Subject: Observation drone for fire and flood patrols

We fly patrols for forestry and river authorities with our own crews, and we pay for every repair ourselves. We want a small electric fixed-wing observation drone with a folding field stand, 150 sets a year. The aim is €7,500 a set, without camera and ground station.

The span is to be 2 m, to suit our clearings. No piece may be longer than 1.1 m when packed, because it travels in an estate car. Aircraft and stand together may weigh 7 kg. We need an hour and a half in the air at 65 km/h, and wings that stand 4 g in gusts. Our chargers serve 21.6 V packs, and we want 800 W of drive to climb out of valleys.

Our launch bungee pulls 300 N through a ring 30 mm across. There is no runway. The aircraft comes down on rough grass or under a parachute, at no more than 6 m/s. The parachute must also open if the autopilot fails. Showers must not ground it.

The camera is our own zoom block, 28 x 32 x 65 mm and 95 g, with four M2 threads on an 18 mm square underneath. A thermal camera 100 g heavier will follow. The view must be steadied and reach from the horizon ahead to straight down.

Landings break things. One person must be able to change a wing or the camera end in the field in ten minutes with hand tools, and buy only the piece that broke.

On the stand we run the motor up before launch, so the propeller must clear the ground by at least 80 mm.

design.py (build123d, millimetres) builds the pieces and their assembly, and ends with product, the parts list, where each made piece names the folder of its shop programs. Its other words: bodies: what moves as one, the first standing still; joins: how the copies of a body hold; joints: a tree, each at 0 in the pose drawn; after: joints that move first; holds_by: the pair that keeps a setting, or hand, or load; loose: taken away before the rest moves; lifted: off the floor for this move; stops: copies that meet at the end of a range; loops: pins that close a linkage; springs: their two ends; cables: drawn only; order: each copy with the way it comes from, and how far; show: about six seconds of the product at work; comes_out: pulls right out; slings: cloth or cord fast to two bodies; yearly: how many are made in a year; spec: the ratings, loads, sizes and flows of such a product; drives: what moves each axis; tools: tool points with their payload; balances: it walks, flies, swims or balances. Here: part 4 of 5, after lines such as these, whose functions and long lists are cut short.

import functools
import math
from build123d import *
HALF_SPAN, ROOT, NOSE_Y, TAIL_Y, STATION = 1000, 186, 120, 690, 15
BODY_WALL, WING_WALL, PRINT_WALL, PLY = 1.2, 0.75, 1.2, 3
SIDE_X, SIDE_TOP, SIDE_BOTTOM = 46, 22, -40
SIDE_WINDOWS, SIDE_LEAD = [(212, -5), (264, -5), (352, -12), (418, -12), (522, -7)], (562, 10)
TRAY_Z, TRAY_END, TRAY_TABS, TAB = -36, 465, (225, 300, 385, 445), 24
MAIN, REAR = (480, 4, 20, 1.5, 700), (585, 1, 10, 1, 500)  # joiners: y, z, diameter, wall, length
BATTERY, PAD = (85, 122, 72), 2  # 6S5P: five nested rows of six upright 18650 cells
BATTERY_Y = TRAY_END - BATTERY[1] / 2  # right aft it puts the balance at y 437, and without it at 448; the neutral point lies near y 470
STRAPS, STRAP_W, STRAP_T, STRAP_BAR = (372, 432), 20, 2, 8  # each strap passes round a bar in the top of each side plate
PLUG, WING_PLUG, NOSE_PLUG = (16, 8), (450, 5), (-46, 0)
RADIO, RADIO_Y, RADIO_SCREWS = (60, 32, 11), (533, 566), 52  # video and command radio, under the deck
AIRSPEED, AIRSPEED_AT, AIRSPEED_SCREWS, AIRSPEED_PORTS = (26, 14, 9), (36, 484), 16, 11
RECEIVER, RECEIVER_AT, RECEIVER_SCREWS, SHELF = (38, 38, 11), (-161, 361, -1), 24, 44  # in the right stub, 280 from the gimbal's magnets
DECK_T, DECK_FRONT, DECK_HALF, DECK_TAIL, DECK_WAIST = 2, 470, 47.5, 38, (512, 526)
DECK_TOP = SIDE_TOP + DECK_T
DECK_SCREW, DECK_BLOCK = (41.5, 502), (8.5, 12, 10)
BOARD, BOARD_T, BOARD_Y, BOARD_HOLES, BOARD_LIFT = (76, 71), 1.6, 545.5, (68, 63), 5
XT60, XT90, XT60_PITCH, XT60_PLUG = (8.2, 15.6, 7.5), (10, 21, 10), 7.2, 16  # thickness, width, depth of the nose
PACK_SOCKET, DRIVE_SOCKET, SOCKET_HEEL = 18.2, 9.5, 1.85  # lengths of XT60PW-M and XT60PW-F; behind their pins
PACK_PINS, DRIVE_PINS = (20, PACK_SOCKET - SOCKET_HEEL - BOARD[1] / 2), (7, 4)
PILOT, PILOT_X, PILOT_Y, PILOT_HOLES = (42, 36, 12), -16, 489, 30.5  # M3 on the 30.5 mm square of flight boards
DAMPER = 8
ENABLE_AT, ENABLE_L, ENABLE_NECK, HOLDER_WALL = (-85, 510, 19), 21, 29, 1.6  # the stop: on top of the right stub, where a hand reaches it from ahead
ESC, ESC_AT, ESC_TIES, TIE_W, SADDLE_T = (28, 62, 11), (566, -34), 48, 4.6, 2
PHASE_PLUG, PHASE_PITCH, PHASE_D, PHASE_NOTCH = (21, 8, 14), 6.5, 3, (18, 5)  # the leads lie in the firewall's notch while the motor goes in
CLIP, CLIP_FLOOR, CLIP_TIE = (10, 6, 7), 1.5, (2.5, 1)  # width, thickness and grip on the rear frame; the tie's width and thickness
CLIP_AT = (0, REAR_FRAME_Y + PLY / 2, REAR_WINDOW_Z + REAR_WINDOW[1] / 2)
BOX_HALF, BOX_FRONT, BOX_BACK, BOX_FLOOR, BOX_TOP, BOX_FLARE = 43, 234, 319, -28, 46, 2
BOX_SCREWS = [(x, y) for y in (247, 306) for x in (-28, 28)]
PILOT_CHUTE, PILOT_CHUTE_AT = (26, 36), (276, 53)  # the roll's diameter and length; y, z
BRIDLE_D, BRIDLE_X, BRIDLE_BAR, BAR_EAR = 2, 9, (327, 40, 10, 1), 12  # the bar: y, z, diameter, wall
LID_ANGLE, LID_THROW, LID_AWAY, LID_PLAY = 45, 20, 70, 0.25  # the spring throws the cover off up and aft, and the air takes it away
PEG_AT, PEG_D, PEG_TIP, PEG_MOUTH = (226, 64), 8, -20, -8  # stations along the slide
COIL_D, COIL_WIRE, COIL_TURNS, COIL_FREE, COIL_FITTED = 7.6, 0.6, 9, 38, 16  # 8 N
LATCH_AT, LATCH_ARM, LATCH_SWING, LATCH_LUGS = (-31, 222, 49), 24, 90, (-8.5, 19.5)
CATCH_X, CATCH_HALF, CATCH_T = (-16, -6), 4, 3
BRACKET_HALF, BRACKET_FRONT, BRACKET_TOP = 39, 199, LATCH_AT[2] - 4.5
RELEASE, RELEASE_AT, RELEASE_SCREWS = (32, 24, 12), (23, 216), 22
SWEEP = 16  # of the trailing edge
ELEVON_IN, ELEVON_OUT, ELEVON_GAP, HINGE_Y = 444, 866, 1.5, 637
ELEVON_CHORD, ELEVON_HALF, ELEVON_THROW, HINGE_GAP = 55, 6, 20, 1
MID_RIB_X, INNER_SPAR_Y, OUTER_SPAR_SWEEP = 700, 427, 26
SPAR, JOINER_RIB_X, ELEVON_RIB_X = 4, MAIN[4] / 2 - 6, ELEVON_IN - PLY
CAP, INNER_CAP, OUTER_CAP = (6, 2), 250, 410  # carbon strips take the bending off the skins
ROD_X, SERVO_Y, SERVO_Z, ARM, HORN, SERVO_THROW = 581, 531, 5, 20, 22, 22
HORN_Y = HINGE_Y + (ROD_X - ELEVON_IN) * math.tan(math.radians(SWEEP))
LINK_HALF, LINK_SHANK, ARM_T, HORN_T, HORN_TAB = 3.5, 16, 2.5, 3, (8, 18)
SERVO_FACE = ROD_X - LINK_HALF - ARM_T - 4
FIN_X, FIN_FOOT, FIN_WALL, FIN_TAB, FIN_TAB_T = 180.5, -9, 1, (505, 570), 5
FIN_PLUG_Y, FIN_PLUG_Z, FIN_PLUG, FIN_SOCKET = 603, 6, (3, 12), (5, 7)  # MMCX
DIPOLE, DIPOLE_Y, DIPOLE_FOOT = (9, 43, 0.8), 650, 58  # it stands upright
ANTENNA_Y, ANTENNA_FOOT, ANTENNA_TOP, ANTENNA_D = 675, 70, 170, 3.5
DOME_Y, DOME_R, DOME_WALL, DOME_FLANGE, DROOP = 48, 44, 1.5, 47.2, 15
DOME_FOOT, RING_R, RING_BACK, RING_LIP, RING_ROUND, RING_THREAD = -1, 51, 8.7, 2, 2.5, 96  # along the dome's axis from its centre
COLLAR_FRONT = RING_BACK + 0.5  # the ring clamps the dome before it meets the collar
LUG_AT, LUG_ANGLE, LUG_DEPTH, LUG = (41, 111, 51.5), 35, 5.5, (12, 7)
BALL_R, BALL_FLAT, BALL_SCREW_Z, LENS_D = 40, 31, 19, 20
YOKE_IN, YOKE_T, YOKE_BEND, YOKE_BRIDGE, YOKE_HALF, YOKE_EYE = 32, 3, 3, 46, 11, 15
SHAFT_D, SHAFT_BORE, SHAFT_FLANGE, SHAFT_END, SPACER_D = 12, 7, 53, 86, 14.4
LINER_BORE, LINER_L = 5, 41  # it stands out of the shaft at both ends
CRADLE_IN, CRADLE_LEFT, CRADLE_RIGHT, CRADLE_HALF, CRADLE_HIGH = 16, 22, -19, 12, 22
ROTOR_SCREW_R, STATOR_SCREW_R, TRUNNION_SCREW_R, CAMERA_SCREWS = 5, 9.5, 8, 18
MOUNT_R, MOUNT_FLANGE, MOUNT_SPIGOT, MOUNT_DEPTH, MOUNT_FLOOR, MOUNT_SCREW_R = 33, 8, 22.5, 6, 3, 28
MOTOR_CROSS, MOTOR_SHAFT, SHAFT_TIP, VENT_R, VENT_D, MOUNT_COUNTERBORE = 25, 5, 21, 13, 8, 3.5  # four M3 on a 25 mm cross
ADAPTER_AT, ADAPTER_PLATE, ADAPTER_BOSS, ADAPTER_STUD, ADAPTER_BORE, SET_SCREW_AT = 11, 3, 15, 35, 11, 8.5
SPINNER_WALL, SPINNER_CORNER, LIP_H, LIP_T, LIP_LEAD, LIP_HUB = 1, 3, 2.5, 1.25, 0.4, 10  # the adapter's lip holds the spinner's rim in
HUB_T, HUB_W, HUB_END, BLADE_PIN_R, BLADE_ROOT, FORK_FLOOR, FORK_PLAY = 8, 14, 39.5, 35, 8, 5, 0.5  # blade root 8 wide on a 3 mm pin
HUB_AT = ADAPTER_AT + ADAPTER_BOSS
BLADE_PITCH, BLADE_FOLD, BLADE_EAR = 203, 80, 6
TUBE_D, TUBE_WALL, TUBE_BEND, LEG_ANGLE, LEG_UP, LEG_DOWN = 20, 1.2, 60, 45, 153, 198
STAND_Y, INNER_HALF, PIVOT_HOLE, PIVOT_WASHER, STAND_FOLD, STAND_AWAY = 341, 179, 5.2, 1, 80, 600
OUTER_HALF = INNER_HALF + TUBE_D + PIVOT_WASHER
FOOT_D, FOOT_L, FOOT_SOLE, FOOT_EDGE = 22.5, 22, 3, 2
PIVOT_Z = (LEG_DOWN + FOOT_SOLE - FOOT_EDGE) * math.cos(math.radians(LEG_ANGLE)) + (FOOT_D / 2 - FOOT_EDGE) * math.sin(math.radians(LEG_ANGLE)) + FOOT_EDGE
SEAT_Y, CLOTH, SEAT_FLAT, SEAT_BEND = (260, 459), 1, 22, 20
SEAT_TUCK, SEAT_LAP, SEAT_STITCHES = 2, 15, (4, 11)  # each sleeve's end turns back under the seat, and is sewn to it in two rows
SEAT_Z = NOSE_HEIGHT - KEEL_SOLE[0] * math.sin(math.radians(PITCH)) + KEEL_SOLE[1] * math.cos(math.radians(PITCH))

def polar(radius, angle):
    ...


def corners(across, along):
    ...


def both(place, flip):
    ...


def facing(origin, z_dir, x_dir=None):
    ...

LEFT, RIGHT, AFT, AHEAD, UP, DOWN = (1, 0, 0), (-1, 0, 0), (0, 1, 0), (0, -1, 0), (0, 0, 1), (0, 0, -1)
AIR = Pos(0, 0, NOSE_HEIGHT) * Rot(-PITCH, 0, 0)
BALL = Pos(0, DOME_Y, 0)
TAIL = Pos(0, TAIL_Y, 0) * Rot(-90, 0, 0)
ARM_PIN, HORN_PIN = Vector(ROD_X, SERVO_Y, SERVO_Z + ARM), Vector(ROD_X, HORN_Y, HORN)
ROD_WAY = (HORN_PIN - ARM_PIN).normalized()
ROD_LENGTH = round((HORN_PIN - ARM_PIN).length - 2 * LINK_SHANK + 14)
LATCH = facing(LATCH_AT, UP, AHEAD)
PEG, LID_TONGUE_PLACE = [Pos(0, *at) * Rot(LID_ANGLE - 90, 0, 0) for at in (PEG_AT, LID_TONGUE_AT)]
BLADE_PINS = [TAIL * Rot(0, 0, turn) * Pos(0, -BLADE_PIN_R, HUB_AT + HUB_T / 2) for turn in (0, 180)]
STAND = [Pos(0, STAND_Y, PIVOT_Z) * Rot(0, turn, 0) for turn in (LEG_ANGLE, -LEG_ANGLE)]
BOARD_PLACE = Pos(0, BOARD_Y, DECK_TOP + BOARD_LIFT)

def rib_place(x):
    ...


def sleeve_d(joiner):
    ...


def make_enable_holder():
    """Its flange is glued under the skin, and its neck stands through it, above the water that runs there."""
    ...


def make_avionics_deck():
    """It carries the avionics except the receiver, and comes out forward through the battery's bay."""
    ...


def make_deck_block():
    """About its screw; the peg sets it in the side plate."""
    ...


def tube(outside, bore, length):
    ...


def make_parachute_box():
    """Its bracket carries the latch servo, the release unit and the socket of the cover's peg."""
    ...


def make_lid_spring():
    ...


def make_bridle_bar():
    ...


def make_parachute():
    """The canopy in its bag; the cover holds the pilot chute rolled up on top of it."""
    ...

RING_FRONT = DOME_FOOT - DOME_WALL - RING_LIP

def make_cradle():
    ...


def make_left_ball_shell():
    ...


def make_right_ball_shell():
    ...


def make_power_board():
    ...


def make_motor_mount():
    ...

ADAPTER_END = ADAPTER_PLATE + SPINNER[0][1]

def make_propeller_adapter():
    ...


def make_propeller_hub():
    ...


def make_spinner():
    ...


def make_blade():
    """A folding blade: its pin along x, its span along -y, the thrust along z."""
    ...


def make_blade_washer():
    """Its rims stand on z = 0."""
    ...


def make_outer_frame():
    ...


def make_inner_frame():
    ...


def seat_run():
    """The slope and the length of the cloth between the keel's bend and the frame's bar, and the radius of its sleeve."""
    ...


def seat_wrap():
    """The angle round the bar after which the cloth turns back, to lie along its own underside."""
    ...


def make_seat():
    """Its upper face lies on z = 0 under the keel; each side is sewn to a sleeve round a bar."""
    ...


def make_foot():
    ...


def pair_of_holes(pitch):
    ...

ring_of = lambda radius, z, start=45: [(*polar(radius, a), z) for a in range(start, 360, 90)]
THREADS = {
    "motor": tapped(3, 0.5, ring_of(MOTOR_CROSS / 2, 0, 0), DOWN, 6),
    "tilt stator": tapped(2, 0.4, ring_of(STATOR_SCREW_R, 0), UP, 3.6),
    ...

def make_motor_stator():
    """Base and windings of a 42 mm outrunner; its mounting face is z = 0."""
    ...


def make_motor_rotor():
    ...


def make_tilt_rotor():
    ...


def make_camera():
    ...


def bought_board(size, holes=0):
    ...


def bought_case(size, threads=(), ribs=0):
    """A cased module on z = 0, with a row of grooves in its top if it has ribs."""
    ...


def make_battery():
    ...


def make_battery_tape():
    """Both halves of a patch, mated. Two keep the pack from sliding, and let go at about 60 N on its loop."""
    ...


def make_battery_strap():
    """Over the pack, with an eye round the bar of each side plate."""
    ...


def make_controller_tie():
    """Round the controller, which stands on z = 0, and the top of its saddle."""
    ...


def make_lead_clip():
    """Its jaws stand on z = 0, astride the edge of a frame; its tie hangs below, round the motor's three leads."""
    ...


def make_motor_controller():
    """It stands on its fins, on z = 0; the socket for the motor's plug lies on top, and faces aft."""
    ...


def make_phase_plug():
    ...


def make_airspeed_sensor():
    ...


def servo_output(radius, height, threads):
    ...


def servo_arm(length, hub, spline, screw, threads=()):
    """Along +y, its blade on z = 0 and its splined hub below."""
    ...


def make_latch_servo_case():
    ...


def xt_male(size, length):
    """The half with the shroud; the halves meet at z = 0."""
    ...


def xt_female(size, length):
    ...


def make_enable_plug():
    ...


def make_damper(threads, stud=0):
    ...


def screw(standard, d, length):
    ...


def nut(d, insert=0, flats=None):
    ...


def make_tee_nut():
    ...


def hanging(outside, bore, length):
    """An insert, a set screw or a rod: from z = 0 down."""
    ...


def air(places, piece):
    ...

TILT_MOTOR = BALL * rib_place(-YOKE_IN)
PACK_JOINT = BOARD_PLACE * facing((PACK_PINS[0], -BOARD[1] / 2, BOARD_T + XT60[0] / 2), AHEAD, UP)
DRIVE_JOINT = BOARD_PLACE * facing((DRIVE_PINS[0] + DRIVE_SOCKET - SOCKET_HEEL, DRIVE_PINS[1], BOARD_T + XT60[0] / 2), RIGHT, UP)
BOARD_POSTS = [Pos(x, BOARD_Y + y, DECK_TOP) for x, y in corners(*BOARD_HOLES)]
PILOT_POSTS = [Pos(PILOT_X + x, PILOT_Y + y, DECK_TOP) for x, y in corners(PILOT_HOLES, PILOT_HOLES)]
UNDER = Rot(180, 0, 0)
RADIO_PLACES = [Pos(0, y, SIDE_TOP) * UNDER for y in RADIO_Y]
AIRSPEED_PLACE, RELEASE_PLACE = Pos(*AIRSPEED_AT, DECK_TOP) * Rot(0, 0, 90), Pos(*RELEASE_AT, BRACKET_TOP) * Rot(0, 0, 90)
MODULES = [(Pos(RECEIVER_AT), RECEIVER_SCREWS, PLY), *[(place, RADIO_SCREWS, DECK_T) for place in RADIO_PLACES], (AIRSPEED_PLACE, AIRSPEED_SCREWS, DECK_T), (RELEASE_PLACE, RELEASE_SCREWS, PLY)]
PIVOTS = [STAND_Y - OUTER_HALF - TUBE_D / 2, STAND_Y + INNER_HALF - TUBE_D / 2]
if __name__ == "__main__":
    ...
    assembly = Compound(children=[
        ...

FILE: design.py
        AIR * TILT_MOTOR * make_tilt_rotor(),  # Tilt rotor-1
        *air([TILT_MOTOR * Pos(at) * UNDER for at in ring_of(STATOR_SCREW_R, -YOKE_T)], screw("ISO7045", 2, 6)),  # Stator screw
        *air([TILT_MOTOR * Pos(at) for at in ring_of(ROTOR_SCREW_R, YOKE_IN - CRADLE_IN)], screw("ISO7045", 2, 6)),  # Rotor screw
        AIR * BALL * make_cradle(),  # Cradle-1
        AIR * BALL * make_camera(),  # Camera-1
        *air([BALL * Pos(x, y, -CRADLE_HIGH) * UNDER for x, y in corners(CAMERA_SCREWS, CAMERA_SCREWS)], screw("ISO7045", 2, 10)),  # Camera screw
        AIR * BALL * Pos(0, 8, CRADLE_IN) * bought_board(18),  # Gyro board-1
        AIR * BALL * make_left_ball_shell(),  # Left ball shell-1
        AIR * BALL * make_right_ball_shell(),  # Right ball shell-1
        *air([BALL * facing((x + 2 * way[0], 0, z), way) for x, way in ((CRADLE_LEFT, LEFT), (CRADLE_RIGHT, RIGHT)) for z in (BALL_SCREW_Z, -BALL_SCREW_Z)], screw("ISO4762", 2, 5)),  # Ball screw
        # Propeller drive
        AIR * TAIL * make_motor_mount(),  # Motor mount-1
        *air([TAIL * Pos(at) for at in ring_of(MOUNT_SCREW_R, MOUNT_FLANGE - MOUNT_COUNTERBORE)], screw("ISO4762", 3, 10)),  # Mount screw
        *air([TAIL * Pos(at) * UNDER for at in ring_of(MOUNT_SCREW_R, -PLY)], make_tee_nut()),  # Mount nut
        AIR * TAIL * Pos(0, 0, -MOUNT_DEPTH) * make_motor_stator(),  # Motor stator-1
        AIR * TAIL * Pos(0, 0, -MOUNT_DEPTH) * make_motor_rotor(),  # Motor rotor-1
        *air([TAIL * Pos(at) for at in ring_of(MOTOR_CROSS / 2, MOUNT_FLOOR - MOUNT_DEPTH, 0)], screw("ISO4762", 3, 8)),  # Motor screw
        AIR * TAIL * Pos(0, 0, ADAPTER_AT) * make_propeller_adapter(),  # Propeller adapter-1
        AIR * TAIL * facing((8, 0, ADAPTER_AT + SET_SCREW_AT), LEFT) * hanging(4, 0, 6),  # Set screw-1
        AIR * TAIL * Pos(0, 0, HUB_AT) * make_propeller_hub(),  # Propeller hub-1
        AIR * TAIL * Pos(0, 0, HUB_AT + HUB_T) * nut(8, 2.4),  # Hub nut-1
        AIR * TAIL * Pos(0, 0, ADAPTER_AT + ADAPTER_PLATE) * make_spinner(),  # Spinner-1
        AIR * TAIL * Pos(0, 0, ADAPTER_AT + ADAPTER_END + SPINNER_WALL) * screw("ISO7380", 3, 8),  # Spinner screw-1
        *air([pin * Pos(-FORK_PLAY / 2, 0, 0) * Rot(-BLADE_FOLD, 0, 0) for pin in BLADE_PINS], make_blade()),  # Blade
        *air([pin * facing(((BLADE_ROOT + FORK_PLAY) / 2, 0, 0), RIGHT) for pin in BLADE_PINS], make_blade_washer()),  # Blade washer
        *air([pin * facing((HUB_W / 2, 0, 0), LEFT) for pin in BLADE_PINS], screw("ISO4762", 3, 20)),  # Blade pin
        *air([pin * facing((-HUB_W / 2, 0, 0), RIGHT) for pin in BLADE_PINS], nut(3, 1.6)),  # Blade nut
        # Parachute
        AIR * make_parachute_box(),  # Parachute box-1
        *air([Pos(x, y, BOX_FLOOR + PRINT_WALL) for x, y in BOX_SCREWS], screw("ISO7380", 3, 10)),  # Box screw
        *air([Pos(x, y, TRAY_Z) * UNDER for x, y in BOX_SCREWS], make_tee_nut()),  # Box nut
        AIR * rib_place(-SIDE_X - PLY) * Pos(BRIDLE_BAR[:2]) * make_bridle_bar(),  # Bridle bar-1
        AIR * PEG * Pos(0, 0, PEG_TIP - COIL_FITTED) * make_lid_spring(),  # Lid spring-1
        AIR * RELEASE_PLACE * bought_case(RELEASE, pair_of_holes(RELEASE_SCREWS)),  # Release unit-1
        AIR * make_parachute(),  # Parachute-1
        AIR * LATCH * make_latch_servo_case(),  # Latch servo case-1
        AIR * LATCH * servo_output(2.4, 4, THREADS["latch servo"]),  # Latch servo output-1
        *air([LATCH * Pos(x, 0, -3) for x in LATCH_LUGS], screw("TAPPING", 2.2, 6.5)),  # Latch servo screw
        AIR * LATCH * Pos(0, 0, 3) * servo_arm(LATCH_ARM - 2.6, 2, 2.4, 2),  # Latch arm-1
        AIR * LATCH * Pos(0, 0, 3 + ARM_T) * screw("ISO7045", 2, 5),  # Latch arm screw-1
        # Supply and avionics
        *air([Pos(0, y, TRAY_Z + PLY) for y in STRAPS], make_battery_tape()),  # Battery tape
        AIR * Pos(0, BATTERY_Y, TRAY_Z + PLY + PAD) * make_battery(),  # Battery-1
        *air([Pos(0, y, 0) for y in STRAPS], make_battery_strap()),  # Battery strap
        AIR * Pos(0, 0, SIDE_TOP) * make_avionics_deck(),  # Avionics deck-1
        *air(both(Pos(*DECK_SCREW, SIDE_TOP), "y"), make_deck_block()),  # Deck block
        *air(both(Pos(*DECK_SCREW, DECK_TOP), "y"), screw("TAPPING", 2.9, 9.5)),  # Deck screw
        AIR * BOARD_PLACE * make_power_board(),  # Power board-1
        *air(BOARD_POSTS, tube(6, 3.2, BOARD_LIFT)),  # Board spacer
        *air([place * Pos(0, 0, -DECK_T) * UNDER for place in BOARD_POSTS], screw("ISO7045", 3, 14)),  # Board screw
        *air([place * Pos(0, 0, BOARD_LIFT + BOARD_T) for place in BOARD_POSTS], nut(3, 1.6)),  # Board nut
        AIR * PACK_JOINT * xt_male(XT60, PACK_SOCKET),  # Pack socket-1
        AIR * PACK_JOINT * xt_female(XT60, XT60_PLUG),  # Pack plug-1
        AIR * DRIVE_JOINT * xt_female(XT60, DRIVE_SOCKET),  # Drive socket-1
        AIR * DRIVE_JOINT * xt_male(XT60, XT60_PLUG),  # Drive plug-1
        AIR * make_enable_holder(),  # Enable holder-1
        AIR * Pos(ENABLE_AT) * xt_male(XT90, ENABLE_L),  # Enable socket-1
        AIR * Pos(ENABLE_AT) * make_enable_plug(),  # Enable plug-1
        *air(PILOT_POSTS, make_damper(THREADS["pilot damper"], 4)),  # Autopilot damper
        *air([place * Pos(0, 0, -DECK_T) * UNDER for place in PILOT_POSTS], screw("ISO7045", 3, 5)),  # Autopilot screw
        AIR * Pos(PILOT_X, PILOT_Y, DECK_TOP + DAMPER) * bought_case(PILOT, THREADS["pilot"]),  # Autopilot-1
        AIR * Pos(0, *ESC_AT) * make_motor_controller(),  # Motor controller-1
        *air([Pos(side * ESC_TIES / 2, *ESC_AT) for side in (1, -1)], make_controller_tie()),  # Controller tie
        AIR * facing((0, ESC_AT[0], ESC_AT[1] + ESC[2] + PHASE_PLUG[1] / 2), AFT) * make_phase_plug(),  # Phase plug-1
        AIR * Pos(CLIP_AT) * make_lead_clip(),  # Lead clip-1
        AIR * Pos(RECEIVER_AT) * bought_case(RECEIVER, pair_of_holes(RECEIVER_SCREWS)),  # Navigation receiver-1
        AIR * RADIO_PLACES[0] * bought_case(RADIO, pair_of_holes(RADIO_SCREWS), ribs=7),  # Video transmitter-1
        AIR * RADIO_PLACES[1] * bought_case(RADIO, pair_of_holes(RADIO_SCREWS)),  # Command radio-1
        AIR * AIRSPEED_PLACE * make_airspeed_sensor(),  # Airspeed sensor-1
        *air([place * Pos(side * pitch / 2, 0, -wall) * UNDER for place, pitch, wall in MODULES for side in (1, -1)], screw("ISO7045", 2.5, 6)),  # Module screw
        # Stand
        STAND[0] * make_outer_frame(),  # Outer frame-1
        STAND[1] * make_inner_frame(),  # Inner frame-1
        *[place * Pos(0, side * half, -LEG_DOWN - FOOT_SOLE) * make_foot() for place, half in zip(STAND, (OUTER_HALF, INNER_HALF)) for side in (-1, 1)],  # Foot
        Pos(0, SEAT_Y[0], SEAT_Z) * make_seat(),  # Seat-1
        *[facing((0, y, PIVOT_Z), AHEAD) * screw("ISO7380", 5, 50) for y in PIVOTS],  # Pivot screw
        *[facing((0, y + TUBE_D, PIVOT_Z), AFT) * tube(10, 5.3, PIVOT_WASHER) for y in PIVOTS],  # Pivot washer
        *[facing((0, y + 2 * TUBE_D + PIVOT_WASHER, PIVOT_Z), AFT) * nut(5, 1.5) for y in PIVOTS],  # Pivot nut
    ])


# ================================================================ product
def at(*point):
    """A point of the aircraft, as it stands."""
    return [round(v, 3) for v in (AIR * Pos(*point)).position]


def way(*direction):
    return [round(v, 6) for v in (AIR * Pos(*direction)).position - AIR.position]


def other(vector, side):
    return vector[0] * side, vector[1], vector[2]


def copies(name, *numbers):
    return [f"{name}-{k}" for k in numbers or (1,)]


def each(name, count):
    return copies(name, *range(1, count + 1))


def put(names, direction=None, travel=40, then=()):
    """A step of the order; then lists further moves on the way out."""
    step = {"put": [names] if isinstance(names, str) else names}
    if then:
        return step | {"path": [way(Vector(direction) * travel), *map(way, then)]}
    return step | ({"from": way(direction), "travel": travel} if direction else {})


def group(name, *steps_of_group):
    return {"group": name, "steps": list(steps_of_group)}


def joined(how, host, *guests):
    return [[guest, host, how] for guest in guests]


def cable(d, finish, *points):
    """Through points of the airframe, or (body, point)."""
    spots = [p if isinstance(p[0], str) else ("airframe", p) for p in points]
    path = [Vector(p) for _, p in spots]
    legs = [(b - a).normalized() for a, b in zip(path, path[1:])]
    ways = [legs[0], *((a + b).normalized() for a, b in zip(legs, legs[1:])), legs[-1]]
    return {"d": d, "finish": finish, "through": [[body, at(p), way(w)] for (body, _), p, w in zip(spots, path, ways)]}


def cores(d, colours, *points):
    """A flat lead, its cores one above the other."""
    return [cable(d, f"{colour} plastic", *[(x, y, z + (k - (len(colours) - 1) / 2) * d) for x, y, z in points]) for k, colour in enumerate(colours)]


def made(name, material, finish, **more):
    return {name: {"folder": name.lower().replace(" ", "_"), "material": material, "finish": finish, **more}}


def bought(name, what, finish=None, material=None, grams=None, threads=None, **more):
    given = {"finish": finish, "material": material, "grams": grams, "threads": threads}
    return {name: {"bought": what, **{key: value for key, value in given.items() if value}, **more}}


def thread(male, d, pitch, start, end):
    return {"threads": [{"male": male, "d": d, "pitch": pitch, "from": [0, 0, start], "to": [0, 0, end]}]}


GREY, BLACK, WOOD, ALLOY = "#d3d8df paint", "#121316 paint", "plywood", "aluminium 6061-T6"
DARK_METAL, NYLON, PLASTIC = BLACK, "white plastic", "black plastic"
SERVO_CORES = ("#5a3a22", "red", "#d8762a")  # return, supply, signal
SIDES = ((1, "Left", 1), (2, "Right", -1))  # copy number, name, sign of x

PIECES = {}
for entry in [
    *[made(name, "ABS", GREY) for name in ("Upper shell", "Lower shell", "Left upper skin", "Left lower skin", "Right upper skin", "Right lower skin")],
    *[made(name, "PA12", GREY) for name in ("Left fin", "Right fin", "Antenna cover", "Left servo cover", "Right servo cover", "Service hatch", "Enable holder")],
    *[made(name, "PA12", BLACK) for name in ("Keel", "Collar", "Inlet duct", "Outlet duct", "Left ball shell", "Right ball shell")],
    *[made(name, "PA12", NYLON) for name in ("Left servo frame", "Right servo frame", "Lock socket", "Lock tongue", "Collar lug", "Probe bush", "Static boss", "Parachute box",
                                            "Cover catch", "Cover tongue", "Tongue socket", "Hatch frame", "Deck block")],
    made("Top cover", "ABS", "#454952 paint"),
    *[made(name, WOOD, WOOD) for name in ("Nose bulkhead", "Front frame", "Rear frame", "Firewall", "Side plate", "Battery tray", "Floor doubler", "Receiver shelf", "Body rib", "Root rib",
                                          "Joiner rib", "Elevon rib", "Middle rib", "Tip rib", "Inner spar", "Outer spar", "Hinge spar", "Inner web", "Outer web")],
    *[made(name, "foam", "black foam") for name in ("Main joiner stop", "Rear joiner stop")],
    *[made(name, "PC", "#b9c4a0 plastic") for name in ("Main body sleeve", "Rear body sleeve", "Main wing sleeve", "Rear wing sleeve")],
    *[made(name, "aluminium 7075-T6", "aluminium") for name in ("Main joiner", "Rear joiner", "Bridle bar")],
    made("Elevon", "cedar", GREY),
    made("Hinge strip", "fabric", "#d9cf9a fabric", flexible=True),
    made("Horn", "ABS", NYLON),
    made("Probe", "stainless steel 304", "stainless steel"),
    *[made(name, "aluminium 5052-H32", "aluminium") for name in ("Launch hook", "Spar splice")],
    made("Avionics deck", "phenolic laminate", "#7c8a5a plastic"),
    made("Lid spring", "stainless steel 304", "stainless steel"),
    made("Dome", "PC", "#16181c clear"),
    made("Dome ring", ALLOY, DARK_METAL, **thread(False, RING_THREAD, 1, RING_FRONT + RING_LIP + 2, RING_BACK)),
    made("Dome seat", ALLOY, DARK_METAL, **thread(True, RING_THREAD, 1, DOME_FOOT, COLLAR_FRONT)),
    *[made(name, ALLOY, DARK_METAL) for name in ("Trunnion", "Motor mount")],
    made("Yoke", "aluminium 5052-H32", DARK_METAL),
    *[made(name, ALLOY, "aluminium") for name in ("Gimbal plate", "Roll housing", "Roll shaft", "Cradle", "Bearing spacer", "Rotor spacer")],
    *[made(name, "aluminium 7075-T6", "aluminium") for name in ("Propeller adapter", "Propeller hub")],
    made("Spinner", "aluminium 5052-H32", "polished aluminium"),
    *[made(name, "FR4", "green board") for name in ("Power board", "Encoder board")],
    *[made(name, "aluminium 6061-T4", "aluminium") for name in ("Outer frame", "Inner frame")],
    made("Seat", "fabric", "#26382b fabric"),
    made("Keel bar", "ash", "ash"),
    *[bought(f"{name} {place} tape", "glass tape 25 x 0.4, laid in epoxy", "#cfd8c0 fabric", "fabric", grams) for _, name, _ in SIDES for place, grams in (("wing", 10), ("stub", 2), ("nose", 1.5))],
    *[bought(name, f"pultruded carbon strip 6 x 2 x {length}", PLASTIC, "carbon fibre", round(CAP[0] * CAP[1] * length * 0.00155, 1)) for name, length in (("Inner cap", INNER_CAP), ("Outer cap", OUTER_CAP))],
    bought("Motor stator", "brushless outrunner motor 4258, 500 rpm/V, 22 V 800 W", "copper", "aluminium", 155, THREADS["motor"]),
    bought("Motor rotor", "brushless outrunner motor 4258, 500 rpm/V, 22 V 800 W", "aluminium", "steel", 115),
    bought("Roll stator", "frameless brushless motor 35 x 10, 12 V 6 W", "copper", "steel", 34),
    bought("Roll rotor", "frameless brushless motor 35 x 10, 12 V 6 W", "steel", "steel", 14),
    bought("Tilt stator", "hollow-shaft gimbal motor 28 x 13 with encoder, 12 V 4 W", "copper", "aluminium", 18, THREADS["tilt stator"]),
    bought("Tilt rotor", "hollow-shaft gimbal motor 28 x 13 with encoder, 12 V 4 W", DARK_METAL, "aluminium", 14, THREADS["tilt rotor"]),
    bought("Servo case", "digital wing servo 30 x 10 x 35, 7.4 V, 1.2 N m", "#8c1c1c paint", "aluminium", 26),
    bought("Servo output", "digital wing servo 30 x 10 x 35, 7.4 V, 1.2 N m", "steel", "steel", 2, THREADS["servo"]),
    bought("Latch servo case", "micro servo 23 x 12 x 26, 7.4 V, 0.4 N m", PLASTIC, "PA6", 15),
    bought("Latch servo output", "micro servo 23 x 12 x 26, 7.4 V, 0.4 N m", "brass", "brass", 1, THREADS["latch servo"]),
    bought("Servo arm", "servo arm, 25 teeth, 20 mm", DARK_METAL, "aluminium", 1.5, THREADS["servo arm"]),
    bought("Latch arm", "servo arm, 21 teeth, 24 mm", DARK_METAL, "aluminium", 1.3),
    bought("Link ball", "ball link M2, 4.8 mm ball", "steel", "steel", 0.4),
    bought("Link socket", "ball link M2, 4.8 mm ball", "#9a9da3 plastic", "PA6", 0.3, THREADS["link"]),
    bought("Pushrod", f"pushrod 2 x {ROD_LENGTH}, threaded M2 at both ends", "steel", "steel", 3, THREADS["pushrod"]),
    bought("Blade", "folding pusher propeller blade, 128 long, 8 inch pitch, 8 mm root", "#aeb4be plastic", "PA6-GF30", 9),
    bought("Blade washer", "wave washer 3.2 x 6 x 0.15, 0.9 high, 8 N at 0.5", "stainless steel", "stainless spring steel 301", 0.02, flexible=True),
    bought("Camera", "zoom block camera 10x, 12 V 3 W", PLASTIC, "aluminium", 95, THREADS["camera"]),
    bought("Gyro board", "gimbal gyro board 18 x 18, 5 V", "green board", "FR4", 2),
    bought("Gimbal controller", "two-axis brushless gimbal controller 34 x 34, 12 V 1.5 A", "green board", "FR4", 9),
    bought("Encoder magnet", "hard ferrite ring magnet 16 x 9 x 3, diametric, 0.38 T", "#3a3a3d paint", "ferrite", 2),  # 25 mT at the sensors
    bought("Shaft nut", "thin lock nut M12 x 0.75, 15 across flats", "steel", "steel", 2, THREADS["shaft nut"]),
    bought("Shaft liner", f"nylon bush {SHAFT_BORE} x {LINER_BORE} x {LINER_L}", NYLON, "PA6", 0.9),
    bought("Gimbal damper", "rubber bobbin 8 x 8, M3 female both ends", "black rubber", "rubber", 1.2, THREADS["damper"]),
    bought("Autopilot damper", "rubber bobbin 8 x 8, M3 male and female", "black rubber", "rubber", 1.2, THREADS["pilot damper"]),
    bought("Battery", "sealed lithium-ion pack 6S5P, 21.6 V 17.5 Ah, with protection, 50 A fuse, thermistor and lifting loop", "#2c4a9a plastic", "steel", 1520),
    bought("Battery tape", "self-adhesive hook-and-loop patch 20 x 40", "black fabric", "fabric", 1),
    bought("Battery strap", "hook-and-loop strap 20 x 250", "black fabric", "fabric", 4),
    bought("Controller tie", "cable tie 4.6 x 150", PLASTIC, "PA6", 1, flexible=True),
    bought("Lead clip", "edge clip for 3 mm panels, with cable tie 2.5 x 100", PLASTIC, "PA6", 1),
    bought("Motor controller", "brushless speed controller 6S 60 A with brake and motor socket", "#b02020 paint", "aluminium", 52),
    bought("Phase plug", "three-pole motor plug, 3.5 mm contacts, 60 A", "#e8c216 plastic", "PA6", 5),
    bought("Autopilot", "autopilot with gyros, accelerometers, barometer and two separate servo rails, 5 V 2 W", "#e07818 plastic", "ABS", 32, THREADS["pilot"]),
    bought("Navigation receiver", "satellite receiver with compass, 5 V 0.5 W", PLASTIC, "ABS", 24, pair_of_holes(RECEIVER_SCREWS)),
    bought("Command radio", "command and telemetry radio, 5 V 4 W", "aluminium", "aluminium", 30, pair_of_holes(RADIO_SCREWS)),
    bought("Video transmitter", "video transmitter, 12 V 6 W", DARK_METAL, "aluminium", 36, pair_of_holes(RADIO_SCREWS)),
    bought("Airspeed sensor", "differential pressure sensor, 5 V", PLASTIC, "ABS", 5, pair_of_holes(AIRSPEED_SCREWS)),
    bought("Rod antenna", "rod antenna 3.5 x 100, 50 ohm", "#2a2a2c plastic", "ABS", 4),
    bought("Video antenna", "printed dipole antenna 43 x 9, 50 ohm", "green board", "FR4", 1),
    *[bought(f"Antenna {half}", f"MMCX {half}, 50 ohm", "brass", "brass", 0.8) for half in ("socket", "plug")],
    bought("Hose nipple", "hose nipple for 2 mm bore, 3 mm shank", "brass", "brass", 0.4),
    bought("Parachute", "annular parachute 1.5 m of light cloth, in its bag, with pilot chute", "#e2621b fabric", "fabric", 150),
    bought("Release unit", "parachute release unit with its own protected 7.4 V 0.2 Ah battery", PLASTIC, "ABS", 20, pair_of_holes(RELEASE_SCREWS)),
    bought("Socket", "MPX 6-pole socket, keyed, 35 A", "#2f7d3b plastic", "PA6", 2),
    bought("Plug", "MPX 6-pole plug, keyed, 35 A", "#2f7d3b plastic", "PA6", 2),
    *[bought(name, f"{what}, 60 A", "#e8c216 plastic", "PA6", 4) for name, what in (
        ("Pack socket", "XT60PW-M board socket"), ("Pack plug", "XT60H-F cable plug"), ("Drive socket", "XT60PW-F board socket"), ("Drive plug", "XT60H-M cable plug"))],
    bought("Enable socket", "XT90-M socket, 90 A", "#e8c216 plastic", "PA6", 7),
    bought("Enable plug", "XT90-S anti-spark shorting plug, 90 A", "#c0281e plastic", "PA6", 10),
    bought("Foot", "tube foot cap, 20 mm bore", "#26282d rubber", "rubber", 5),
    bought("Lock screw", "knurled thumbscrew DIN 464 M4x25 with locking patch", "stainless steel", "stainless steel", 9, thread(True, 4, 0.7, 0, -25)["threads"]),
    bought("Pivot screw", "ISO7380 M5x50", "stainless steel"),
    bought("Stack spacer", "nylon spacer 4 x 2.2 x 8", NYLON, "PA6", 0.1),
    bought("Board spacer", "nylon spacer 6 x 3.2 x 5", NYLON, "PA6", 0.1),
    *[bought(name, "tee nut M3", "zinc steel", "steel", 0.6, THREADS["tee nut"]) for name in ("Keel nut", "Hook nut", "Collar nut", "Mount nut", "Box nut", "Splice nut")],
    # Screws in metal threads that have no lock nut are set with thread-locking fluid
    *[bought(name, what) for what, names in {
        "BEARING 6801": ["Roll bearing outer", "Roll bearing inner"], "BEARING 688": ["Tilt bearing outer", "Tilt bearing inner"], "ORING 89x1.5": ["Dome seal"],
        "ISO2338 2x8": ["Stop pin"], "ISO2338 2x10": ["Roll pin"], "ISO4026 M4x6": ["Set screw"],
        "INSERT M3x4": ["Fin insert", "Lug insert"], "INSERT M4x6": ["Lock insert"], "NYLON M5": ["Pivot washer"],
        "ISO4032 M2": ["Rod nut"], "ISO10511 M2": ["Horn nut"], "ISO10511 M3": ["Blade nut", "Board nut"], "ISO7040 M5": ["Pivot nut"], "ISO7040 M8": ["Hub nut"],
        "ISO4762 M2x5": ["Ball screw"], "ISO4762 M2x16": ["Stack screw"], "ISO4762 M3x8": ["Motor screw"], "ISO4762 M3x10": ["Mount screw", "Hook screw"],
        "ISO4762 M3x12": ["Collar screw"], "ISO4762 M3x16": ["Keel screw"], "ISO4762 M3x20": ["Blade pin"], "ISO7380 M2.5x6": ["Housing screw", "Yoke screw"], "ISO7380 M3x6": ["Lug screw", "Wall screw"],
        "ISO7380 M3x8": ["Fin screw", "Spinner screw", "Splice screw"], "ISO7380 M3x10": ["Box screw"], "ISO7045 M2x5": ["Trunnion screw", "Latch arm screw"],
        "ISO7045 M2x6": ["Stator screw", "Rotor screw"], "ISO7045 M2x10": ["Arm pin", "Camera screw"], "ISO7045 M2x14": ["Horn pin"], "ISO7045 M2.5x6": ["Arm screw", "Module screw"],
        "ISO7045 M3x5": ["Damper screw", "Autopilot screw"], "ISO7045 M3x14": ["Board screw"], "TAPPING 2.2x6.5": ["Servo screw", "Latch servo screw"],
        "TAPPING 2.2x9.5": ["Servo cover screw"], "TAPPING 2.9x9.5": ["Hatch screw", "Deck screw"]}.items() for name in names],
]:
    PIECES |= entry


def wing_steps(k, name, side):
    inward, outward = (-side, 0, 0), (side, 0, 0)
    spar_ahead, spar_aft, hinge_out = [other((*polar(1, angle), 0), side) for angle in (OUTER_SPAR_SWEEP - 90, OUTER_SPAR_SWEEP + 90, SWEEP)]
    inner, outer = (4 * k - 3, 4 * k - 2), (4 * k - 1, 4 * k)
    return [
        group(f"{name} servo", put([f"Servo case-{k}", f"Servo output-{k}"]), put(f"Servo arm-{k}", outward, 12), put(f"Arm screw-{k}", outward, 12)),
        group(f"{name} rod", put(f"Pushrod-{k}"), *[put(names, other(tuple(ROD_WAY * end), side), 20) for end, n in ((-1, k), (1, k + 2))
                                                    for names in (f"Rod nut-{n}", [f"Link ball-{n}", f"Link socket-{n}"])]),
        group(f"{name} main sleeve", put(f"Main wing sleeve-{k}"), put(f"Main joiner stop-{k}", outward, 10)),
        group(f"{name} rear sleeve", put(f"Rear wing sleeve-{k}"), put(f"Rear joiner stop-{k}", outward, 110)),
        group(f"{name} inner spar", put(f"Inner spar-{k}"), put([*copies("Inner cap", k, k + 2), *copies("Splice nut", *inner)], AHEAD, 10)),
        group(f"{name} outer spar", put(f"Outer spar-{k}"), put([*copies("Outer cap", k, k + 2), *copies("Splice nut", *outer)], spar_ahead, 10)),
        group(f"{name} frame", put(f"@{name} inner spar"), put(f"Joiner rib-{k}", AFT, 10), put(f"Inner web-{k}", UP, 35), put(f"Root rib-{k}", inward, 10), put(f"Elevon rib-{k}", outward, 10),
              put(f"Spar splice-{k}", outward, 65), put(f"@{name} outer spar", spar_ahead, 15), put(copies("Splice screw", *inner), AFT, 12), put(copies("Splice screw", *outer), spar_aft, 12),
              put(f"Middle rib-{k}", AFT, 10), put(f"Outer web-{k}", UP, 30), put(f"Hinge spar-{k}", hinge_out, 10), put(f"Tip rib-{k}", outward, 10),
              put(f"@{name} main sleeve", inward, 180), put(f"@{name} rear sleeve", inward, 180), put(f"Lock tongue-{k}", outward, 28)),
        group(f"{name} wing", put(f"{name} lower skin-1"), *[put(piece, UP) for piece in (f"{name} wing tape-1", f"@{name} frame", f"{name} servo frame-1")],
              put(f"{name} upper skin-1", UP, 50),
              put(f"Hinge strip-{k}", other((*polar(1, 90 + SWEEP), 0), side), 8, then=[(0, 0, 30)]), put(f"Elevon-{k}", AFT, 80),
              put(f"@{name} servo", DOWN, 60), put(copies("Servo screw", 2 * k - 1, 2 * k), DOWN, 30),
              put(f"{name} servo cover-1", DOWN, 20), put(copies("Servo cover screw", *range(4 * k - 3, 4 * k + 1)), DOWN, 20),
              put(f"Horn-{k}", UP, 20), put(f"@{name} rod", UP, 20), put([f"Arm pin-{k}", f"Horn pin-{k}"], outward, 15), put(f"Horn nut-{k}", inward, 10)),
    ]

def wing_joins(k, name, side):
    frame = [*(f"{piece}-{k}" for piece in ("Root rib", "Joiner rib", "Elevon rib", "Middle rib", "Tip rib", "Inner spar", "Outer spar", "Hinge spar", "Inner web", "Outer web")),
             f"{name} servo frame-1", f"{name} wing tape-1"]
    sleeves, through = [f"Main wing sleeve-{k}", f"Rear wing sleeve-{k}"], [f"Inner spar-{k}", f"Inner web-{k}"]
    return [*joined("glue", f"{name} lower skin-1", f"{name} upper skin-1", *frame), *joined("glue", f"{name} upper skin-1", *frame),
            *joined("glue", f"Root rib-{k}", *sleeves, *through, f"Lock tongue-{k}"), *joined("glue", f"Joiner rib-{k}", *sleeves, *through),
            *joined("glue", f"Elevon rib-{k}", *through, f"Spar splice-{k}", f"Outer web-{k}", f"Hinge spar-{k}"),
            *joined("glue", f"Middle rib-{k}", f"Outer spar-{k}", f"Outer web-{k}"), *joined("glue", f"Tip rib-{k}", f"Outer spar-{k}", f"Hinge spar-{k}"),
            *joined("glue", f"Inner spar-{k}", f"Spar splice-{k}", *copies("Inner cap", k, k + 2)), *joined("glue", f"Outer spar-{k}", f"Spar splice-{k}", *copies("Outer cap", k, k + 2)),
            *joined("press", f"Inner spar-{k}", *copies("Splice nut", 4 * k - 3, 4 * k - 2)), *joined("press", f"Outer spar-{k}", *copies("Splice nut", 4 * k - 1, 4 * k)),
            [f"Main joiner stop-{k}", sleeves[0], "glue"], [f"Rear joiner stop-{k}", sleeves[1], "glue"], [f"Lock insert-{k}", f"Lock socket-{k}", "press"],
            *joined("glue", f"Hinge strip-{k}", f"Hinge spar-{k}", f"Elevon-{k}"), [f"Horn-{k}", f"Elevon-{k}", "glue"],
            *joined("glue", f"Body rib-{k}", "Upper shell-1", "Lower shell-1", "Main body sleeve-1", "Rear body sleeve-1", f"Lock socket-{k}", f"Socket-{k}", f"Antenna socket-{k}"),
            [f"Plug-{k}", f"Socket-{k}", "press"], [f"Antenna plug-{k}", f"Antenna socket-{k}", "press"],
            *[join for half in ("Upper shell-1", "Lower shell-1") for join in joined("glue", half, f"{name} nose tape-1", f"{name} stub tape-1")],
            *joined("glue", f"Side plate-{k}", "Front frame-1", "Rear frame-1", "Battery tray-1", "Main body sleeve-1", "Rear body sleeve-1", "Bridle bar-1", f"Deck block-{k}"),
            *joined("press", f"{name} fin-1", *copies("Fin insert", 2 * k - 1, 2 * k)),
            [f"Collar lug-{k}", "Nose bulkhead-1", "glue"], [f"Lug insert-{k}", f"Collar lug-{k}", "press"]]


def elevon_joints(k, name, side):
    name = name.lower()
    return [{"name": f"{name} servo", "type": "hinge", "on": "airframe", "moves": f"{name} arm", "at": at(side * ROD_X, SERVO_Y, SERVO_Z), "axis": way(RIGHT), "range": [-SERVO_THROW, SERVO_THROW]},
            {"name": f"{name} link", "type": "ball", "on": f"{name} arm", "moves": f"{name} rod", "at": at(other(tuple(ARM_PIN), side)), "axis": way(LEFT),
             "range": {"tilt": [-3, 3], "lean": [-3, 3], "turn": [-30, 30]}},
            {"name": f"{name} elevon", "type": "hinge", "on": "airframe", "moves": f"{name} elevon", "at": at(side * ROD_X, HORN_Y, 0), "axis": way(*polar(1, 180 + side * SWEEP), 0),
             "range": [-ELEVON_THROW - 2, ELEVON_THROW + 2], "flexes": f"Hinge strip-{k}"}]


def wing_cables(k, name, side):
    """From the autopilot to the socket at the root; and from the plug, with 30 of slack, to the servo."""
    mirror_all = lambda *points: [other(p, side) for p in points]
    y, z = WING_PLUG
    start = [(-1, 497, PILOT_TOP), (3, 497, 50), (13, 495, 52), (34, 488, 47)] if side > 0 else [(-29, 494, PILOT_TOP), (-32, 493.5, 49), (-39, 492, 49.5), (-47, 487, 42)]
    slack = [(203, y, z), (216, 443, z), (228, 437, z), (241, 443, z), (247, 457, z), (260, 463, z), (273, 457, z), (279, 443, z), (292, 437, z), (305, 443, z), (325, y, z)]
    return [cable(2.4, SERVO_CORES[2] + " plastic", *start, *mirror_all((60, 470, 27), (74, 456, 14), (100, y, 6), (140, y, z), (ROOT - 12, y, z))),
            *cores(1.2, SERVO_CORES, *mirror_all((ROOT + 8, y, z), *slack, (JOINER_RIB_X, y, z), (385, 462, z), (ELEVON_IN, 497, z), (495, 533, z), (520, 539, z), (SERVO_FACE - 35, 539, z)))]


def antenna_cables(k, name, side):
    """From the radio to the socket under the fin; and from the plug, with slack, to the antenna."""
    mirror_all = lambda *points: [other(p, side) for p in points]
    start = [(RADIO[0] / 2, 562, 15), (38, 562, 13)] if side > 0 else [(RADIO[0] / 2, 544, 16), (35, 547, 15), (40, 558, 12)]
    end = [(662, 30), (673, 44), (ANTENNA_Y, 58), (ANTENNA_Y, ANTENNA_FOOT)] if side > 0 else [(645, 30), (DIPOLE_Y, 44), (DIPOLE_Y, DIPOLE_FOOT)]
    in_fin = [(FIN_PLUG_Y, FIN_PLUG_Z + FIN_PLUG[1]), (FIN_PLUG_Y, 36), (605, 48), (612, 52), (619, 47), (622, 34), (627, 26), (636, 24), *end]
    return [cable(1.8, "#8a5a3a plastic", *mirror_all(*start, (SIDE_X + PLY / 2, *SIDE_LEAD), (58, 566, 11), (72, 580, 12), (88, 596, 8), (120, FIN_PLUG_Y, 2.5), (FIN_X - FIN_SOCKET[0] / 2, FIN_PLUG_Y, 2.5))),
            cable(1.8, "#8a5a3a plastic", *mirror_all(*[(FIN_X, y, z) for y, z in in_fin]))]


# The leads are drawn close along the arms of the yoke, clear of the dome seat
THROUGH_YOKE = [(1.2, 108), (1.2, 96), (2, 92.8), (5.5, 90.8), (20, 87), (29, 79), (33.5, 72), (36.5, 64), (38, 59), (38, 52.5), (36.7, 49.3), (33.5, DOME_Y), (YOKE_IN, DOME_Y)]
ROUND_HOUSING = [(NOSE_PLUG[0], NOSE_Y - 8), (-46, 106), (-40, 100), (-34, 106), (-30, 111.5), (-25.5, 114.5), (-24.6, 119), (-24.6, 136)]


def gimbal_lead(side, *end):
    return cable(1.5, PLASTIC, (side * 1.2, 145.6, -0.6), (side * 1.2, 138, -0.6), *[("yoke", (side * x, y, -0.6)) for x, y in THROUGH_YOKE], *end)


def video_lead():
    """A micro-coaxial lead from the nose plug, through the roll shaft and the trunnion, to the camera."""
    return cable(1.1, "#d8c020 plastic", *[(x, y, 3) for x, y in ROUND_HOUSING], (-20, 141, 5), (-10, 142, 7), (-3, 142.5, 5), (0, 140, 1.8), (0, 135, 1.2),
                 *[("yoke", (x, y, 1)) for x, y in THROUGH_YOKE], ("camera ball", (14, DOME_Y, 1)))


def phase_lead(k):
    """From the plug in a loop to the clip on the rear frame, and from there taut over the motor's bell to its stator."""
    x, tied, clip_z = k * PHASE_PITCH, k * PHASE_D, CLIP_AT[2] - CLIP_FLOOR - PHASE_D / 2
    loop = [(ESC_AT[0] + PHASE_PLUG[2], PHASE_Z), (606, PHASE_Z), (616, -16), (620, -7), (615, 2), (603, 7), (593, 13)]
    through_clip = [(589, 25.5), (591.8, 32.2), (CLIP_AT[1], clip_z), (603, clip_z), (610, 34.3)]
    return cable(PHASE_D, "black rubber", *[(x, y, z) for y, z in loop], *[(tied, y, z) for y, z in through_clip],
                 (x, 666, 27), (x, 675, 24.5), (x, 681, round(math.sqrt(21 ** 2 - x ** 2), 1)))


def bridle():
    """Two legs of aramid cord, one on each side of the balance point, so that the aircraft hangs level and upright: round the main sleeve, and round the bar."""
    turn = lambda x, centre, d, angles: [(x, *(c + v for c, v in zip(centre, polar((d + BRIDLE_D) / 2 + 0.7, angle)))) for angle in angles]
    rear = [*turn(BRIDLE_X, MAIN[:2], sleeve_d(MAIN), range(135, -181, -45)), (BRIDLE_X, 467.5, 36), (BRIDLE_X, 464, 46), (BRIDLE_X, 450, 49), (BRIDLE_X, 400, 49), (BRIDLE_X, 320, 50), (BRIDLE_X, 304, BOX_TOP - 1)]
    front = [*turn(0, BRIDLE_BAR[:2], BRIDLE_BAR[2], range(135, 451, 45)), (0, 318, 48.5), (0, 306, BOX_TOP - 1)]
    lanyard = [("lid", (CATCH_X[1], 231.5, PEG_AT[1] - 3)), ("lid", (-2, 236, 60)), (12, 241, 56), (26, 247, 52), (24, 255, 50), (6, 253, 51), (0, PILOT_CHUTE_AT[0] - PILOT_CHUTE[0] / 2, PILOT_CHUTE_AT[1])]
    return [*(cable(BRIDLE_D, CORD, *leg) for leg in (rear, front)), cable(1.2, CORD, *lanyard)]


def stitches():
    slope, run, _ = seat_run()
    bend = Pos(SEAT_FLAT, 0, SEAT_Z + SEAT_BEND) * Rot(0, -slope, 0)
    lap = run - (TUBE_D / 2 + CLOTH + SEAT_TUCK) * math.sin(math.radians(360 - seat_wrap()))
    rows = [(bend * Pos(lap - row, 0, -SEAT_BEND)).position for row in SEAT_STITCHES]
    return [{"d": 0.6, "finish": "#1d2b21 fabric", "through": [[body, [round(side * row.X, 2), y, round(row.Z, 2)], list(AFT)] for y in SEAT_Y]}
            for side, body in ((1, "stand"), (-1, "stand legs")) for row in rows]


CORD = "#d9cf9a fabric"
BOARD_TOP, PILOT_FOOT = DECK_TOP + BOARD_LIFT + BOARD_T, DECK_TOP + DAMPER
PILOT_TOP, PILOT_BACK, PLUG_Z = PILOT_FOOT + PILOT[2], PILOT_Y + PILOT[1] / 2, BOARD_TOP + XT60[0] / 2
DRIVE_END, ESC_FRONT, PHASE_Z = DRIVE_PINS[0] + DRIVE_SOCKET - SOCKET_HEEL + XT60_PLUG, ESC_AT[0] - ESC[0] / 2, ESC_AT[1] + ESC[2] + PHASE_PLUG[1] / 2
DRIVE_PLUS, DRIVE_MINUS = [BOARD_Y + DRIVE_PINS[1] + side * XT60_PITCH / 2 for side in (1, -1)]
ENABLE_IN, ENABLE_OUT = [(ENABLE_AT[0], ENABLE_AT[1] + side * 5.5, ENABLE_AT[2] - ENABLE_L) for side in (1, -1)]
PITOT_BARB, STATIC_BARB = [(AIRSPEED_AT[0] + AIRSPEED[1] / 2, AIRSPEED_AT[1] + side * AIRSPEED_PORTS / 2, DECK_TOP + AIRSPEED[2] / 2) for side in (1, -1)]
LATCH_LEAD = [(RELEASE_AT[0], RELEASE_AT[1] + 0.5, BRACKET_TOP), (22, 216.5, 34), (15, 213, 25), (0, 210, 24), (-14, 209, 26), (LATCH_AT[0] + 6, 209, 27)]
DOME_OUT, LID_OUT = (0, *polar(1, 180 + DROOP)), (0, *polar(1, LID_ANGLE))
LUG_OUT = (*polar(1, 90 - LUG_ANGLE),)
COVER_SET = ["Top cover-1", "Inlet duct-1", "Outlet duct-1", "Cover catch-1", "Cover tongue-1"]

ORDER = [
    *[step for wing in SIDES for step in wing_steps(*wing)],
    group("latch servo", put(["Latch servo case-1", "Latch servo output-1"]), put("Latch arm-1", UP, 10), put("Latch arm screw-1", UP, 10)),
    group("parachute bay", put("Parachute box-1"), put("Lid spring-1", LID_OUT, 35), put("@latch servo", UP, 30), put(each("Latch servo screw", 2), UP, 20),
          put("Release unit-1", UP, 15), put(copies("Module screw", 9, 10), DOWN, 10)),
    *[group(f"{name} side", put(f"Side plate-{k}"), put(f"Deck block-{k}", (-side, 0, 0), 10)) for k, name, side in SIDES],
    group("inner frame", put("Battery tray-1"), put("Floor doubler-1", UP, 10), put([*each("Keel nut", 4), *each("Hook nut", 2), *each("Battery tape", 2)], UP, 10), put(each("Box nut", 4), DOWN, 10),
          put("@Left side", LEFT, 20), put("@Right side", RIGHT, 20), put("Keel bar-1", DOWN, 15), put("Bridle bar-1", LEFT, 105), put("Front frame-1", AHEAD, 15), put("Rear frame-1", AFT, 15)),
    *[group(f"lug {k}", put(f"Collar lug-{k}"), put(f"Lug insert-{k}", (side * LUG_OUT[0], 0, LUG_OUT[1]), 10)) for k, _, side in SIDES],
    group("bulkhead", put("Nose bulkhead-1"), put(each("Collar nut", 2), AFT, 10), put("@lug 1", AFT, 25), put("@lug 2", AFT, 25), put("Socket-3", AFT, 10)),
    group("firewall", put("Firewall-1"), put(each("Mount nut", 4), AHEAD, 10)),
    *[group(f"{name} lock", put(f"Lock socket-{k}"), put(f"Lock insert-{k}", UP, 12)) for k, name, _ in SIDES],
    *[group(f"{name} rib", put(f"Body rib-{k}"), *[put(piece, (-side, 0, 0), 15) for piece in (f"@{name} lock", [f"Socket-{k}", f"Antenna socket-{k}", *["Receiver shelf-1"] * (side < 0)])])
      for k, name, side in SIDES],
    group("probe", put("Probe-1"), put("Hose nipple-1", AFT, 10)), group("static port", put("Static boss-1"), put("Hose nipple-2", DOWN, 10)),
    group("enable socket", put("Enable holder-1"), put("Enable socket-1", DOWN, 20)),
    group("upper shell", put("Upper shell-1"), *[put(piece, DOWN, 30) for piece in ("Tongue socket-1", "@static port", "@enable socket")]),
    put("Lower shell-1"), put([*(f"{name} {place} tape-1" for _, name, _ in SIDES for place in ("nose", "stub")), "Hatch frame-1"], UP, 70),
    put("@inner frame", UP, 130), put("@bulkhead", UP, 130), put("@firewall", UP, 90), put("@Left rib", UP, 50), put("@Right rib", UP, 50),
    put(["Main body sleeve-1", "Rear body sleeve-1"], LEFT, 380), put("Probe bush-1", UP, 30), put("@probe", AHEAD, 60), put("@upper shell", UP, 90),
    put("Navigation receiver-1", RIGHT, 50), put(copies("Module screw", 1, 2), DOWN, 25),
    group("motor", put(["Motor stator-1", "Motor rotor-1"]), put("Motor mount-1", AFT, 40), put(each("Motor screw", 4), AFT, 20)),
    put("@motor", AFT, 70), put(each("Mount screw", 4), AFT, 20), put("Lead clip-1", DOWN, 10, then=[(0, -40, 0), (0, 0, -90)]),
    group("power board", put("Power board-1"), put(["Pack socket-1", "Drive socket-1"], UP, 10)),
    group("autopilot", put("Autopilot-1"), put(each("Autopilot damper", 4), DOWN, 10)),
    group("deck", put("Avionics deck-1"), put(["Video transmitter-1", "Command radio-1"], DOWN, 15), put(copies("Module screw", 3, 4, 5, 6), UP, 10),
          put("Airspeed sensor-1", UP, 15), put(copies("Module screw", 7, 8), DOWN, 10),
          put(each("Board spacer", 4), UP, 10), put("@power board", UP, 10), put(each("Board screw", 4), DOWN, 20), put(each("Board nut", 4), UP, 10),
          put("@autopilot", UP, 10), put(each("Autopilot screw", 4), DOWN, 10)),
    put("@deck", AHEAD, 25, then=[(0, 0, 5), (0, -65, 0), (0, 0, 60)]), put(each("Deck screw", 2), UP, 50),
    put("Drive plug-1", LEFT, 8, then=[(0, -12.5, 0), (0, 0, 9), (0, -20, 0), (0, 0, 30)]),
    group("hatch", put("Service hatch-1"), put("Motor controller-1", UP, 15), {"put": each("Controller tie", 2), "in_place": "tied"}, put("Phase plug-1", AFT, 12)),
    put("@hatch", DOWN, 45), put(each("Hatch screw", 4), DOWN, 20),
    put("@parachute bay", UP, 110), put(each("Box screw", 4), UP, 100),
    put("Launch hook-1", DOWN, 40), put(each("Hook screw", 2), DOWN, 50), put("Keel-1", DOWN, 60), put(each("Keel screw", 4), DOWN, 60),
    group("ball", put("Cradle-1"), put(["Tilt stator-1", "Tilt rotor-1"], RIGHT, 10), put(each("Rotor screw", 4), LEFT, 8, then=[(0, 0, 40)]), put(["Tilt bearing outer-1", "Tilt bearing inner-1"], LEFT, 10),
          put("Camera-1", UP, 50), put(each("Camera screw", 4), DOWN, 15), put("Gyro board-1", UP, 15), put("Left ball shell-1", LEFT, 40), put("Right ball shell-1", RIGHT, 40),
          put(copies("Ball screw", 1, 2), LEFT, 20), put(copies("Ball screw", 3, 4), RIGHT, 20)),
    group("gimbal", put("Roll housing-1"), put(["Roll bearing outer-1", "Roll bearing inner-1"], AHEAD, 10), put("Bearing spacer-1", AFT, 35),
          put(["Roll bearing outer-2", "Roll bearing inner-2"], AFT, 30), put("Gimbal plate-1", AHEAD, 15), put(each("Housing screw", 4), AHEAD, 10), put(copies("Stop pin", 1, 2), AHEAD, 10),
          put(each("Gimbal damper", 4), AFT, 35), put(each("Damper screw", 4), AHEAD, 10), put("Roll shaft-1", AHEAD, 45), put("Shaft liner-1", AHEAD, 45), put("Rotor spacer-1", AFT, 25),
          put(["Roll stator-1", "Roll rotor-1"], AFT, 25), put("Shaft nut-1", AFT, 15), put("Encoder magnet-1", AFT, 10), put("Encoder board-1", AFT, 10),
          put(each("Stack spacer", 4), AFT, 10), put("Gimbal controller-1", AFT, 10), put(each("Stack screw", 4), AFT, 20),
          put("Yoke-1", AHEAD, 10), put(each("Yoke screw", 4), AHEAD, 10), put("Roll pin-1", AHEAD, 15), put("@ball", AHEAD, 70),
          put("Trunnion-1", LEFT, 25), put(each("Trunnion screw", 3), LEFT, 10), put(each("Stator screw", 4), RIGHT, 10), put("Stop pin-3", LEFT, 12)),
    group("camera module", put("Collar-1"), put("Plug-3", AFT, 15), put("@gimbal", AHEAD, 130), put(each("Wall screw", 4), AFT, 10),
          put("Dome seat-1", DOME_OUT, 65), put("Dome seal-1", DOME_OUT, 50), put("Dome-1", DOME_OUT, 50), put("Dome ring-1", DOME_OUT, 65)),
    put("@camera module", AHEAD, 60), put(each("Collar screw", 2), AHEAD, 70), *[put(f"Lug screw-{k}", (side * LUG_OUT[0], 0, LUG_OUT[1]), 15) for k, _, side in SIDES],
    group("Left fin", put("Left fin-1"), put(copies("Fin insert", 1, 2), LEFT, 10), put("Rod antenna-1", UP, 50)),
    group("Right fin", put("Right fin-1"), put(copies("Fin insert", 3, 4), RIGHT, 10), put("Video antenna-1", DOWN, 110), put("Antenna cover-1", LEFT, 10)),
    *[step for k, name, side in SIDES for step in (put(f"Antenna plug-{k}", UP, 15), put(f"@{name} fin", UP, 40), put(copies("Fin screw", 2 * k - 1, 2 * k), (side, 0, 0), 12))],
    put(["Main joiner-1", "Rear joiner-1"], LEFT, 560),
    *[step for k, name, side in SIDES for step in (put(f"Plug-{k}", (side, 0, 0), 15), put(f"@{name} wing", (side, 0, 0), 180), put(f"Lock screw-{k}", DOWN, 30))],
    put("Battery-1", UP, 110), {"put": each("Battery strap", 2), "in_place": "tied"},
    put("Pack plug-1", AHEAD, 9, then=[(0, 0, 50)]), put("Parachute-1", UP, 100),
    group("cover", put(COVER_SET[0]), put(COVER_SET[1:], DOWN, 30)),
    put("@cover", LID_OUT, LID_AWAY),  # the latch stands open while the cover goes on, and is then driven shut
    put("Propeller adapter-1", AFT, 20), put("Set screw-1", LEFT, 12),
    put("Propeller hub-1", AFT, 40), put("Hub nut-1", AFT, 30), put("Spinner-1", AFT, 50), put("Spinner screw-1", AFT, 15),
    put("Blade-1", UP, 15), put("Blade-2", DOWN, 15), put("Blade washer-1", UP, 15), put("Blade washer-2", DOWN, 15),
    put("Blade pin-1", LEFT, 25), put("Blade pin-2", RIGHT, 25), put("Blade nut-1", RIGHT, 10), put("Blade nut-2", LEFT, 10),
    put("Enable plug-1", UP, 30),
    group("stand", put("Seat-1"), {"put": ["Outer frame-1"], "along": "Seat-1"}, {"put": ["Inner frame-1"], "along": "Seat-1"},
          {"put": each("Pivot washer", 2), "from": [0, 0, 1], "travel": 30}, {"put": each("Pivot screw", 2), "from": [0, -1, 0], "travel": 60}, {"put": each("Pivot nut", 2), "from": [0, 1, 0], "travel": 15},
          *[{"put": copies("Foot", k, k + 1), "from": [side * math.sin(math.radians(LEG_ANGLE)), 0, -math.cos(math.radians(LEG_ANGLE))], "travel": 30} for k, side in ((1, -1), (3, 1))]),
    {"put": ["@stand"], "from": [0, 0, -1], "travel": 120},
]

BODIES = {
    "airframe": ["Lower shell-1"],
    "stand": ["Outer frame-1", "Seat-1", *copies("Foot", 1, 2), *each("Pivot screw", 2), *each("Pivot washer", 2), *each("Pivot nut", 2)],
    "stand legs": ["Inner frame-1", *copies("Foot", 3, 4)],
    "yoke": ["Yoke-1", "Roll shaft-1", "Shaft liner-1", *each("Yoke screw", 4), "Roll pin-1", "Stop pin-3", *each("Roll bearing inner", 2), "Bearing spacer-1", "Rotor spacer-1", "Roll rotor-1",
             "Shaft nut-1", "Encoder magnet-1", "Trunnion-1", *each("Trunnion screw", 3), "Tilt bearing inner-1", "Tilt stator-1", *each("Stator screw", 4)],
    "camera ball": ["Cradle-1", "Tilt rotor-1", *each("Rotor screw", 4), "Tilt bearing outer-1", "Camera-1", *each("Camera screw", 4), "Gyro board-1",
                    "Left ball shell-1", "Right ball shell-1", *each("Ball screw", 4)],
    "propeller": ["Motor rotor-1", "Propeller adapter-1", "Set screw-1", "Propeller hub-1", "Hub nut-1", "Spinner-1", "Spinner screw-1", *each("Blade pin", 2), *each("Blade nut", 2),
                  *each("Blade washer", 2)],
    **{f"blade {k}": [f"Blade-{k}"] for k in (1, 2)},
    **{f"{name.lower()} arm": [f"Servo output-{k}", f"Servo arm-{k}", f"Arm screw-{k}", f"Arm pin-{k}", f"Link ball-{k}"] for k, name, _ in SIDES},
    **{f"{name.lower()} rod": [f"Pushrod-{k}", *copies("Link socket", k, k + 2), *copies("Rod nut", k, k + 2)] for k, name, _ in SIDES},
    **{f"{name.lower()} elevon": [f"Elevon-{k}", f"Horn-{k}", f"Horn pin-{k}", f"Horn nut-{k}", f"Link ball-{k + 2}"] for k, name, _ in SIDES},
    "latch": ["Latch servo output-1", "Latch arm-1", "Latch arm screw-1"],
    "lid": COVER_SET,
}

product = {
    "name": "Flying-wing observation drone on its stand",
    "yearly": 150,
    "pieces": PIECES,
    "bodies": BODIES,
